**Product brief: T-slot nut for 16 mm machine table slots**

**Who needs it and why**
- Machinists who clamp work, vices and fixtures to milling and press tables.
- The nut slides along the table slot and anchors an M14 stud.

**What it fits**
- DIN 650 slot, size 16. Throat 16.00 to 16.18 mm wide, with lip edges broken by about 0.25 mm.
- Room under the lips 27 to 29 mm wide and 10.5 to 11.5 mm high. Slot floor at least 26 mm below the table top.
- Studs M14 x 2, class 6g, with chamfered ends.

**Loads**
- Working pull 20 kN per stud, with no permanent set at 1.5 times that.
- No stripped thread at 80 kN.
- At the working pull, no more than 150 MPa on the cast iron lips.

**Use**
- Slides by hand in a slot that is brushed but not spotless.
- Turns no more than 2 degrees while the stud is screwed in.
- At least 13 mm of full thread for the stud.
- A stud run in by hand must not reach the slot floor, where tightening would jack against the table.
- When clamped, the nut stays at least 1 mm below the table top.
- The stud must not rub on the throat walls.
- Two nuts can sit at 40 mm centres in one slot.

**Environment**
- Indoor workshop with chips, cutting oil and coolant.
- No rust during normal storage between jobs.

**Volume**
- 30,000 a year.

**Open**
- Manufacturing processes and suppliers.

# The design

**What the slot leaves me**

The slot fixes most of the outside. The body that hooks under the lips must pass a room 10.5 mm high and 27 mm wide. The thread needs 13 mm of full form, and that won't fit in the room. A plain rectangular plate 10 mm high would lose about 1.2 mm to the lead-in countersink, 2.3 mm to the tap's lead and 2 mm to whatever stops the stud. That leaves 4.5 mm of thread. So the nut needs a tongue that rises into the throat and carries more thread. The tongue also guides the nut and stops it turning.

For the base I take the DIN 508 head for this slot, 25 mm wide and 9 mm high. It has 1 mm of room on each side in the narrowest slot and 1.5 mm of height in the lowest, which lets it slide past a few chips.

The total height has a floor and a ceiling. Thread, countersink, tap lead and stop add up to 13 + 1.2 + 2.3 + 2 = 18.5 mm. The thinnest lip is 26 - 11.5 = 14.5 mm, so with 1 mm to spare the tongue may rise 13.5 mm above the shoulders, which makes 22.5 mm in all. I choose 20.5 mm, midway. The standard nut's 18 mm would leave about 12.5 mm of full thread, just short.

**The tongue and the thin wall**

The tongue is 15.6 mm wide. It has 0.4 mm of play in the tightest throat and 0.58 mm in the widest. Its straight flank is about 28 mm long, so the nut turns 0.58/28 rad, or 1.2 degrees, before it locks.

An M14 thread in a 15.6 mm tongue leaves (15.6 - 14)/2 = 0.8 mm of wall on each side. I can't widen the tongue, so the solid metal at its two ends and the base below must carry the load. The top edges are rounded R1.2 along the sides, and the 14.4 mm countersink runs out into those rounds. The rim is thin there and can be dented by a dropped stud. That isn't solved yet: the top rounds must shrink below R0.6, so that the countersink ends on the flat top.

**Length and the pull on the lips**

After machining, each shoulder reaches 11.4 mm from the centreline. The broken lip edge begins at 8.25 mm, so each side bears over 3.2 mm. Over about 31 mm of length, less the rounded corners, the two sides give 195 mm². The pressure is 20,000/195 = 103 MPa.

The forged outer edge of the shoulder is a 2 mm round, and the cut removes only part of it. If a forging comes out 0.3 mm thin, more of that round remains, and more of the rounds at the ends. In the widest throat the area then falls to about 158 mm² and the average pressure rises to 127 MPa. With the tongue against one wall, the narrower strip is 2.3 mm wide and carries nearly half the pull, at about 140 MPa. A nut 24 mm long would have about 116 mm² in a thin forging, which is over the limit at 172 MPa even when centred. I make it 32 mm long, which still allows 40 mm centres.

The base is sheared beside the tongue on two sections of 9 x 31 mm: 20,000/(2 x 279) = 36 MPa. Bending at the same place has a lever of 2 mm from the middle of the bearing strip: 10,000 x 2/(31 x 9²/6) = 48 MPa. These averages are low, but the root fillet is only R0.4, because a larger one would foul the lip. I estimate a local peak of 280 MPa there at 20 kN, so about 420 MPa at 30 kN.

That peak settles the material condition. Steel C45 as forged could yield at the root. Quenched and tempered to about 30 HRC, it yields at about 700 MPa and stays tough enough for a clamp.

**Keeping the stud off the floor**

I considered a blind hole, but it would collect chips. Tapping right through and staking the last thread adds an operation. Instead, a 12 mm drill goes right through and the tap stops 2 mm above the underside. The stud jams on the uncut turn with its chamfered tip still inside the nut, and dirt can fall out through the bore. A 13 mm countersink in the underside keeps the drill's burr off the slot floor.

**Forged, then cut once**

At 30,000 a year I compare three routes. Milling from rectangular bar cuts away both sides of the tongue on every nut and still leaves the ends to be rounded. A drawn T profile, sawn to length, is closer. But a year's need is only about 1 km of a special section, and the sawn ends also need rounding. Closed-die forging gives the T shape, the leaning ends and the rounds in one operation, so I choose that.

The dies part near the underside, at the largest section, and the ends and base sides have 3 degrees of draft. The tongue can't be used with that draft. If it were forged to 15.6 mm at the root, it would be 14.4 mm wide at the top, with 0.2 mm of wall beside the thread. So it is forged 16.7 mm wide at the root, and one lap of a milling cutter brings the flanks parallel at 15.6 mm. The same lap takes 0.5 mm off the shoulders, which cleans them up even on a forging 0.3 mm thin. The tongue's ends and top rounds stay as forged.

The steps follow from this:
1. Forge and trim.
2. Descale, so that the cutters and jaws meet no scale.
3. Skim, drill, countersink and tap in one set-up, which keeps the hole central in the tongue.
4. Turn over, countersink the underside and deburr.
5. Quench and temper, after all the cutting is done.
6. Blacken and oil. The black layer is too thin to need a thread allowance.

There are no bought parts and nothing to assemble. In use, the nut goes into the slot tongue up and the stud is run in by hand to its stop. Work, strap, washer and flange nut follow, and tightening lifts the shoulders against the lips.

**Against the brief**

- **Slot fit and sliding:** met. There is 0.4 mm of play in the tightest throat, and the base clears the smallest room by 2 mm in width and 1.5 mm in height.
- **Turning:** met, 1.2 degrees at most, where 2 are allowed.
- **Full thread:** met, about 15 mm against 13, tapped 6H to take the 6g studs.
- **Below the table top:** met. The tongue rises 11.5 mm in a lip at least 14.5 mm thick, which leaves 3 mm.
- **Lip pressure:** not shown. The average over each bearing strip keeps within the 150 MPa allowed, at 103 MPa nominal and about 140 MPa at worst, on the narrower side of a thin forging pushed against one wall of the widest throat. In that position the root fillet meets the lip edge on the other side, and the local pressure there is to be tested, after the root is changed as described below.
- **40 mm centres:** met, with 8 mm between nuts.
- **Stud clear of the throat:** met. With the tongue against one wall, 0.8 mm remains beside the stud, less any error in the hole's position.
- **Stud off the floor:** met for a chamfered stud turned by hand. The stop has no torque rating, and a spanner on the stud could force it.
- **No set at 30 kN:** to be tested. The estimated 420 MPa peak is below yield.
- **No stripping at 80 kN:** to be tested. Taking half the thread cylinder as metal, π x 12.7 x 15/2 = 300 mm² sees 267 MPa in shear. The thin wall and the roots will yield locally.
- **Rust:** to be tested. The oil film does the work, and coolant washes it off in time.
- **30,000 a year:** forging suits it; not costed.

One compromise and two open points remain. The nut is taller than DIN 508 allows, in exchange for thread. The top rounds must shrink to clear the countersink, as described above. And the root fillet clears the lip when the nut is centred, but with the tongue hard against one wall the lip edge touches the fillet by about 0.03 mm. Before release, the root must come down to R0.25 or be undercut, and its peak stress be worked out again. Tables with sharper lip edges need them broken first.

design.py (build123d, millimetres) builds the pieces and their assembly, and ends with product, the parts list, where each made piece names the folder of its shop programs. Its other words: bodies: what moves as one, the first standing still; order: each copy with the way it comes from, and how far; part_of: the larger machine; yearly: how many are made in a year; spec: the ratings, loads, sizes and flows of such a product.

FILE: design.py
"""Forged T-slot nut, M14, for a 16 mm machine table slot."""
from build123d import *


LENGTH = 32
HEIGHT = 20.5  # taller than the DIN 508 nut; clamped, the tongue stays 2.5 or more under the table top
BASE_W, BASE_H = 25, 9  # DIN 508 head for a DIN 650 T-slot 16
TONGUE_W = 15.6  # DIN 508 neck, 0.4 of play in the throat
DRAFT = 3
END_R = 4  # top of the tongue, at both ends
EDGE_R = 1.2
SHOULDER_R = 2  # outer edge of the shoulders
CORNER_R = 1.5  # upright corners of the tongue
ROOT_R = 0.4  # clears a slot lip whose edge is broken by 0.25
FOOT_R = 0.6  # round the underside; the dies part where it ends

# The die's draft leaves the tongue too wide for the throat: one skim sizes flanks and shoulders
FORGED_TONGUE_W = 16.7  # at the root; it tapers to size at the top rounds, where forged skin may stay
FORGED_ROOT_R = 1.5
SHOULDER_STOCK = 0.5  # cleans up a forging that is 0.3 thin
SKIM_L = 31.2  # clear of the tongue's forged ends

THREAD_D, PITCH = 14, 2  # ISO 261 M14 x 2, 6H
CORE_D = THREAD_D - PITCH
STOP_H = PITCH  # the last turn stays uncut, so that the stud can't reach the slot's floor
SINK_D, SINK_ANGLE = 14.4, 90
UNDER_SINK_D = 13  # countersink in the underside, which keeps the drill's burr off the floor


def forged_blank():
    """The nut as it leaves the dies, with stock on flanks and shoulders."""
    standing = (Align.CENTER, Align.MIN)
    shoulder = BASE_H + SHOULDER_STOCK
    with BuildPart() as blank:
        # T section
        with BuildSketch(Plane.YZ) as section:
            Trapezoid(BASE_W, shoulder, 90 - DRAFT, align=standing)
            fillet(section.vertices().group_by(Axis.Y)[-1], SHOULDER_R)
            with Locations((0, shoulder)):
                Trapezoid(FORGED_TONGUE_W, HEIGHT - shoulder, 90 - DRAFT, align=standing)
            roots = section.vertices().group_by(Axis.Y)[-2].sort_by(Axis.X)[1:3]
            fillet(roots, FORGED_ROOT_R)
        extrude(amount=LENGTH / 2, both=True)

        # Leaning ends, rounded into the top
        with BuildSketch(Plane.XZ) as side:
            Trapezoid(LENGTH, HEIGHT, 90 - DRAFT, align=standing)
            fillet(side.vertices().group_by(Axis.Y)[-1], END_R)
        extrude(amount=BASE_W / 2, both=True, mode=Mode.INTERSECT)

        # Edge rounds; those of the top run on down the ends, over the shoulders and down the base
        fillet(blank.faces().sort_by(Axis.Z)[-1].edges().filter_by(Axis.X), EDGE_R)
        fillet(blank.faces().sort_by(Axis.Z)[0].edges(), FOOT_R)
    return blank.part


def skim():
    """The room that the cutter sweeps on its one lap of the tongue."""
    with BuildPart() as lap:
        with BuildSketch(Plane.XY.offset(BASE_H)):
            Rectangle(2 * LENGTH, 2 * BASE_W)
            RectangleRounded(SKIM_L, TONGUE_W, CORNER_R, mode=Mode.SUBTRACT)
        extrude(amount=HEIGHT)
        fillet(lap.faces().sort_by(Axis.Z)[0].inner_wires()[0].edges(), ROOT_R)
    return lap.part


def make_nut():
    with BuildPart() as nut:
        add(forged_blank())
        add(skim(), mode=Mode.SUBTRACT)
        with Locations(Plane.XY.offset(HEIGHT)):
            CounterSinkHole(THREAD_D / 2, SINK_D / 2, HEIGHT - STOP_H, SINK_ANGLE)
        with Locations(-Plane.XY):
            CounterSinkHole(CORE_D / 2, UNDER_SINK_D / 2, HEIGHT, SINK_ANGLE)
    return nut.part


if __name__ == "__main__":
    assembly = Compound(children=[
        Location((0, 0, 0)) * make_nut(),  # T-slot nut-1
    ])

product = {
    "name": "T-slot nut M14 for a 16 mm slot",
    "yearly": 30000,
    "part_of": "machine table clamp",
    "pieces": {
        "T-slot nut": {
            "folder": "nut", "material": "steel C45", "finish": "blackened steel",
            "threads": [{"male": False, "d": THREAD_D, "pitch": PITCH, "from": [0, 0, HEIGHT], "to": [0, 0, STOP_H]}],
        },
    },
    "bodies": {"nut": ["T-slot nut-1"]},
    "order": [{"put": ["T-slot nut-1"]}],
    "spec": {
        "size": [LENGTH, BASE_W, HEIGHT],
        "grams": 72,
        "mates": [["T-slot nut-1", "T-nut 16"], ["T-slot nut-1", f"M{THREAD_D}"]],
        # The pull spreads over the whole thread and is borne by both shoulders; given at one point
        "loads": [{"on": "T-slot nut-1", "newtons": 20000, "way": [0, 0, 1], "at": [0, 0, BASE_H]}],  # the stud's working pull
    },
}
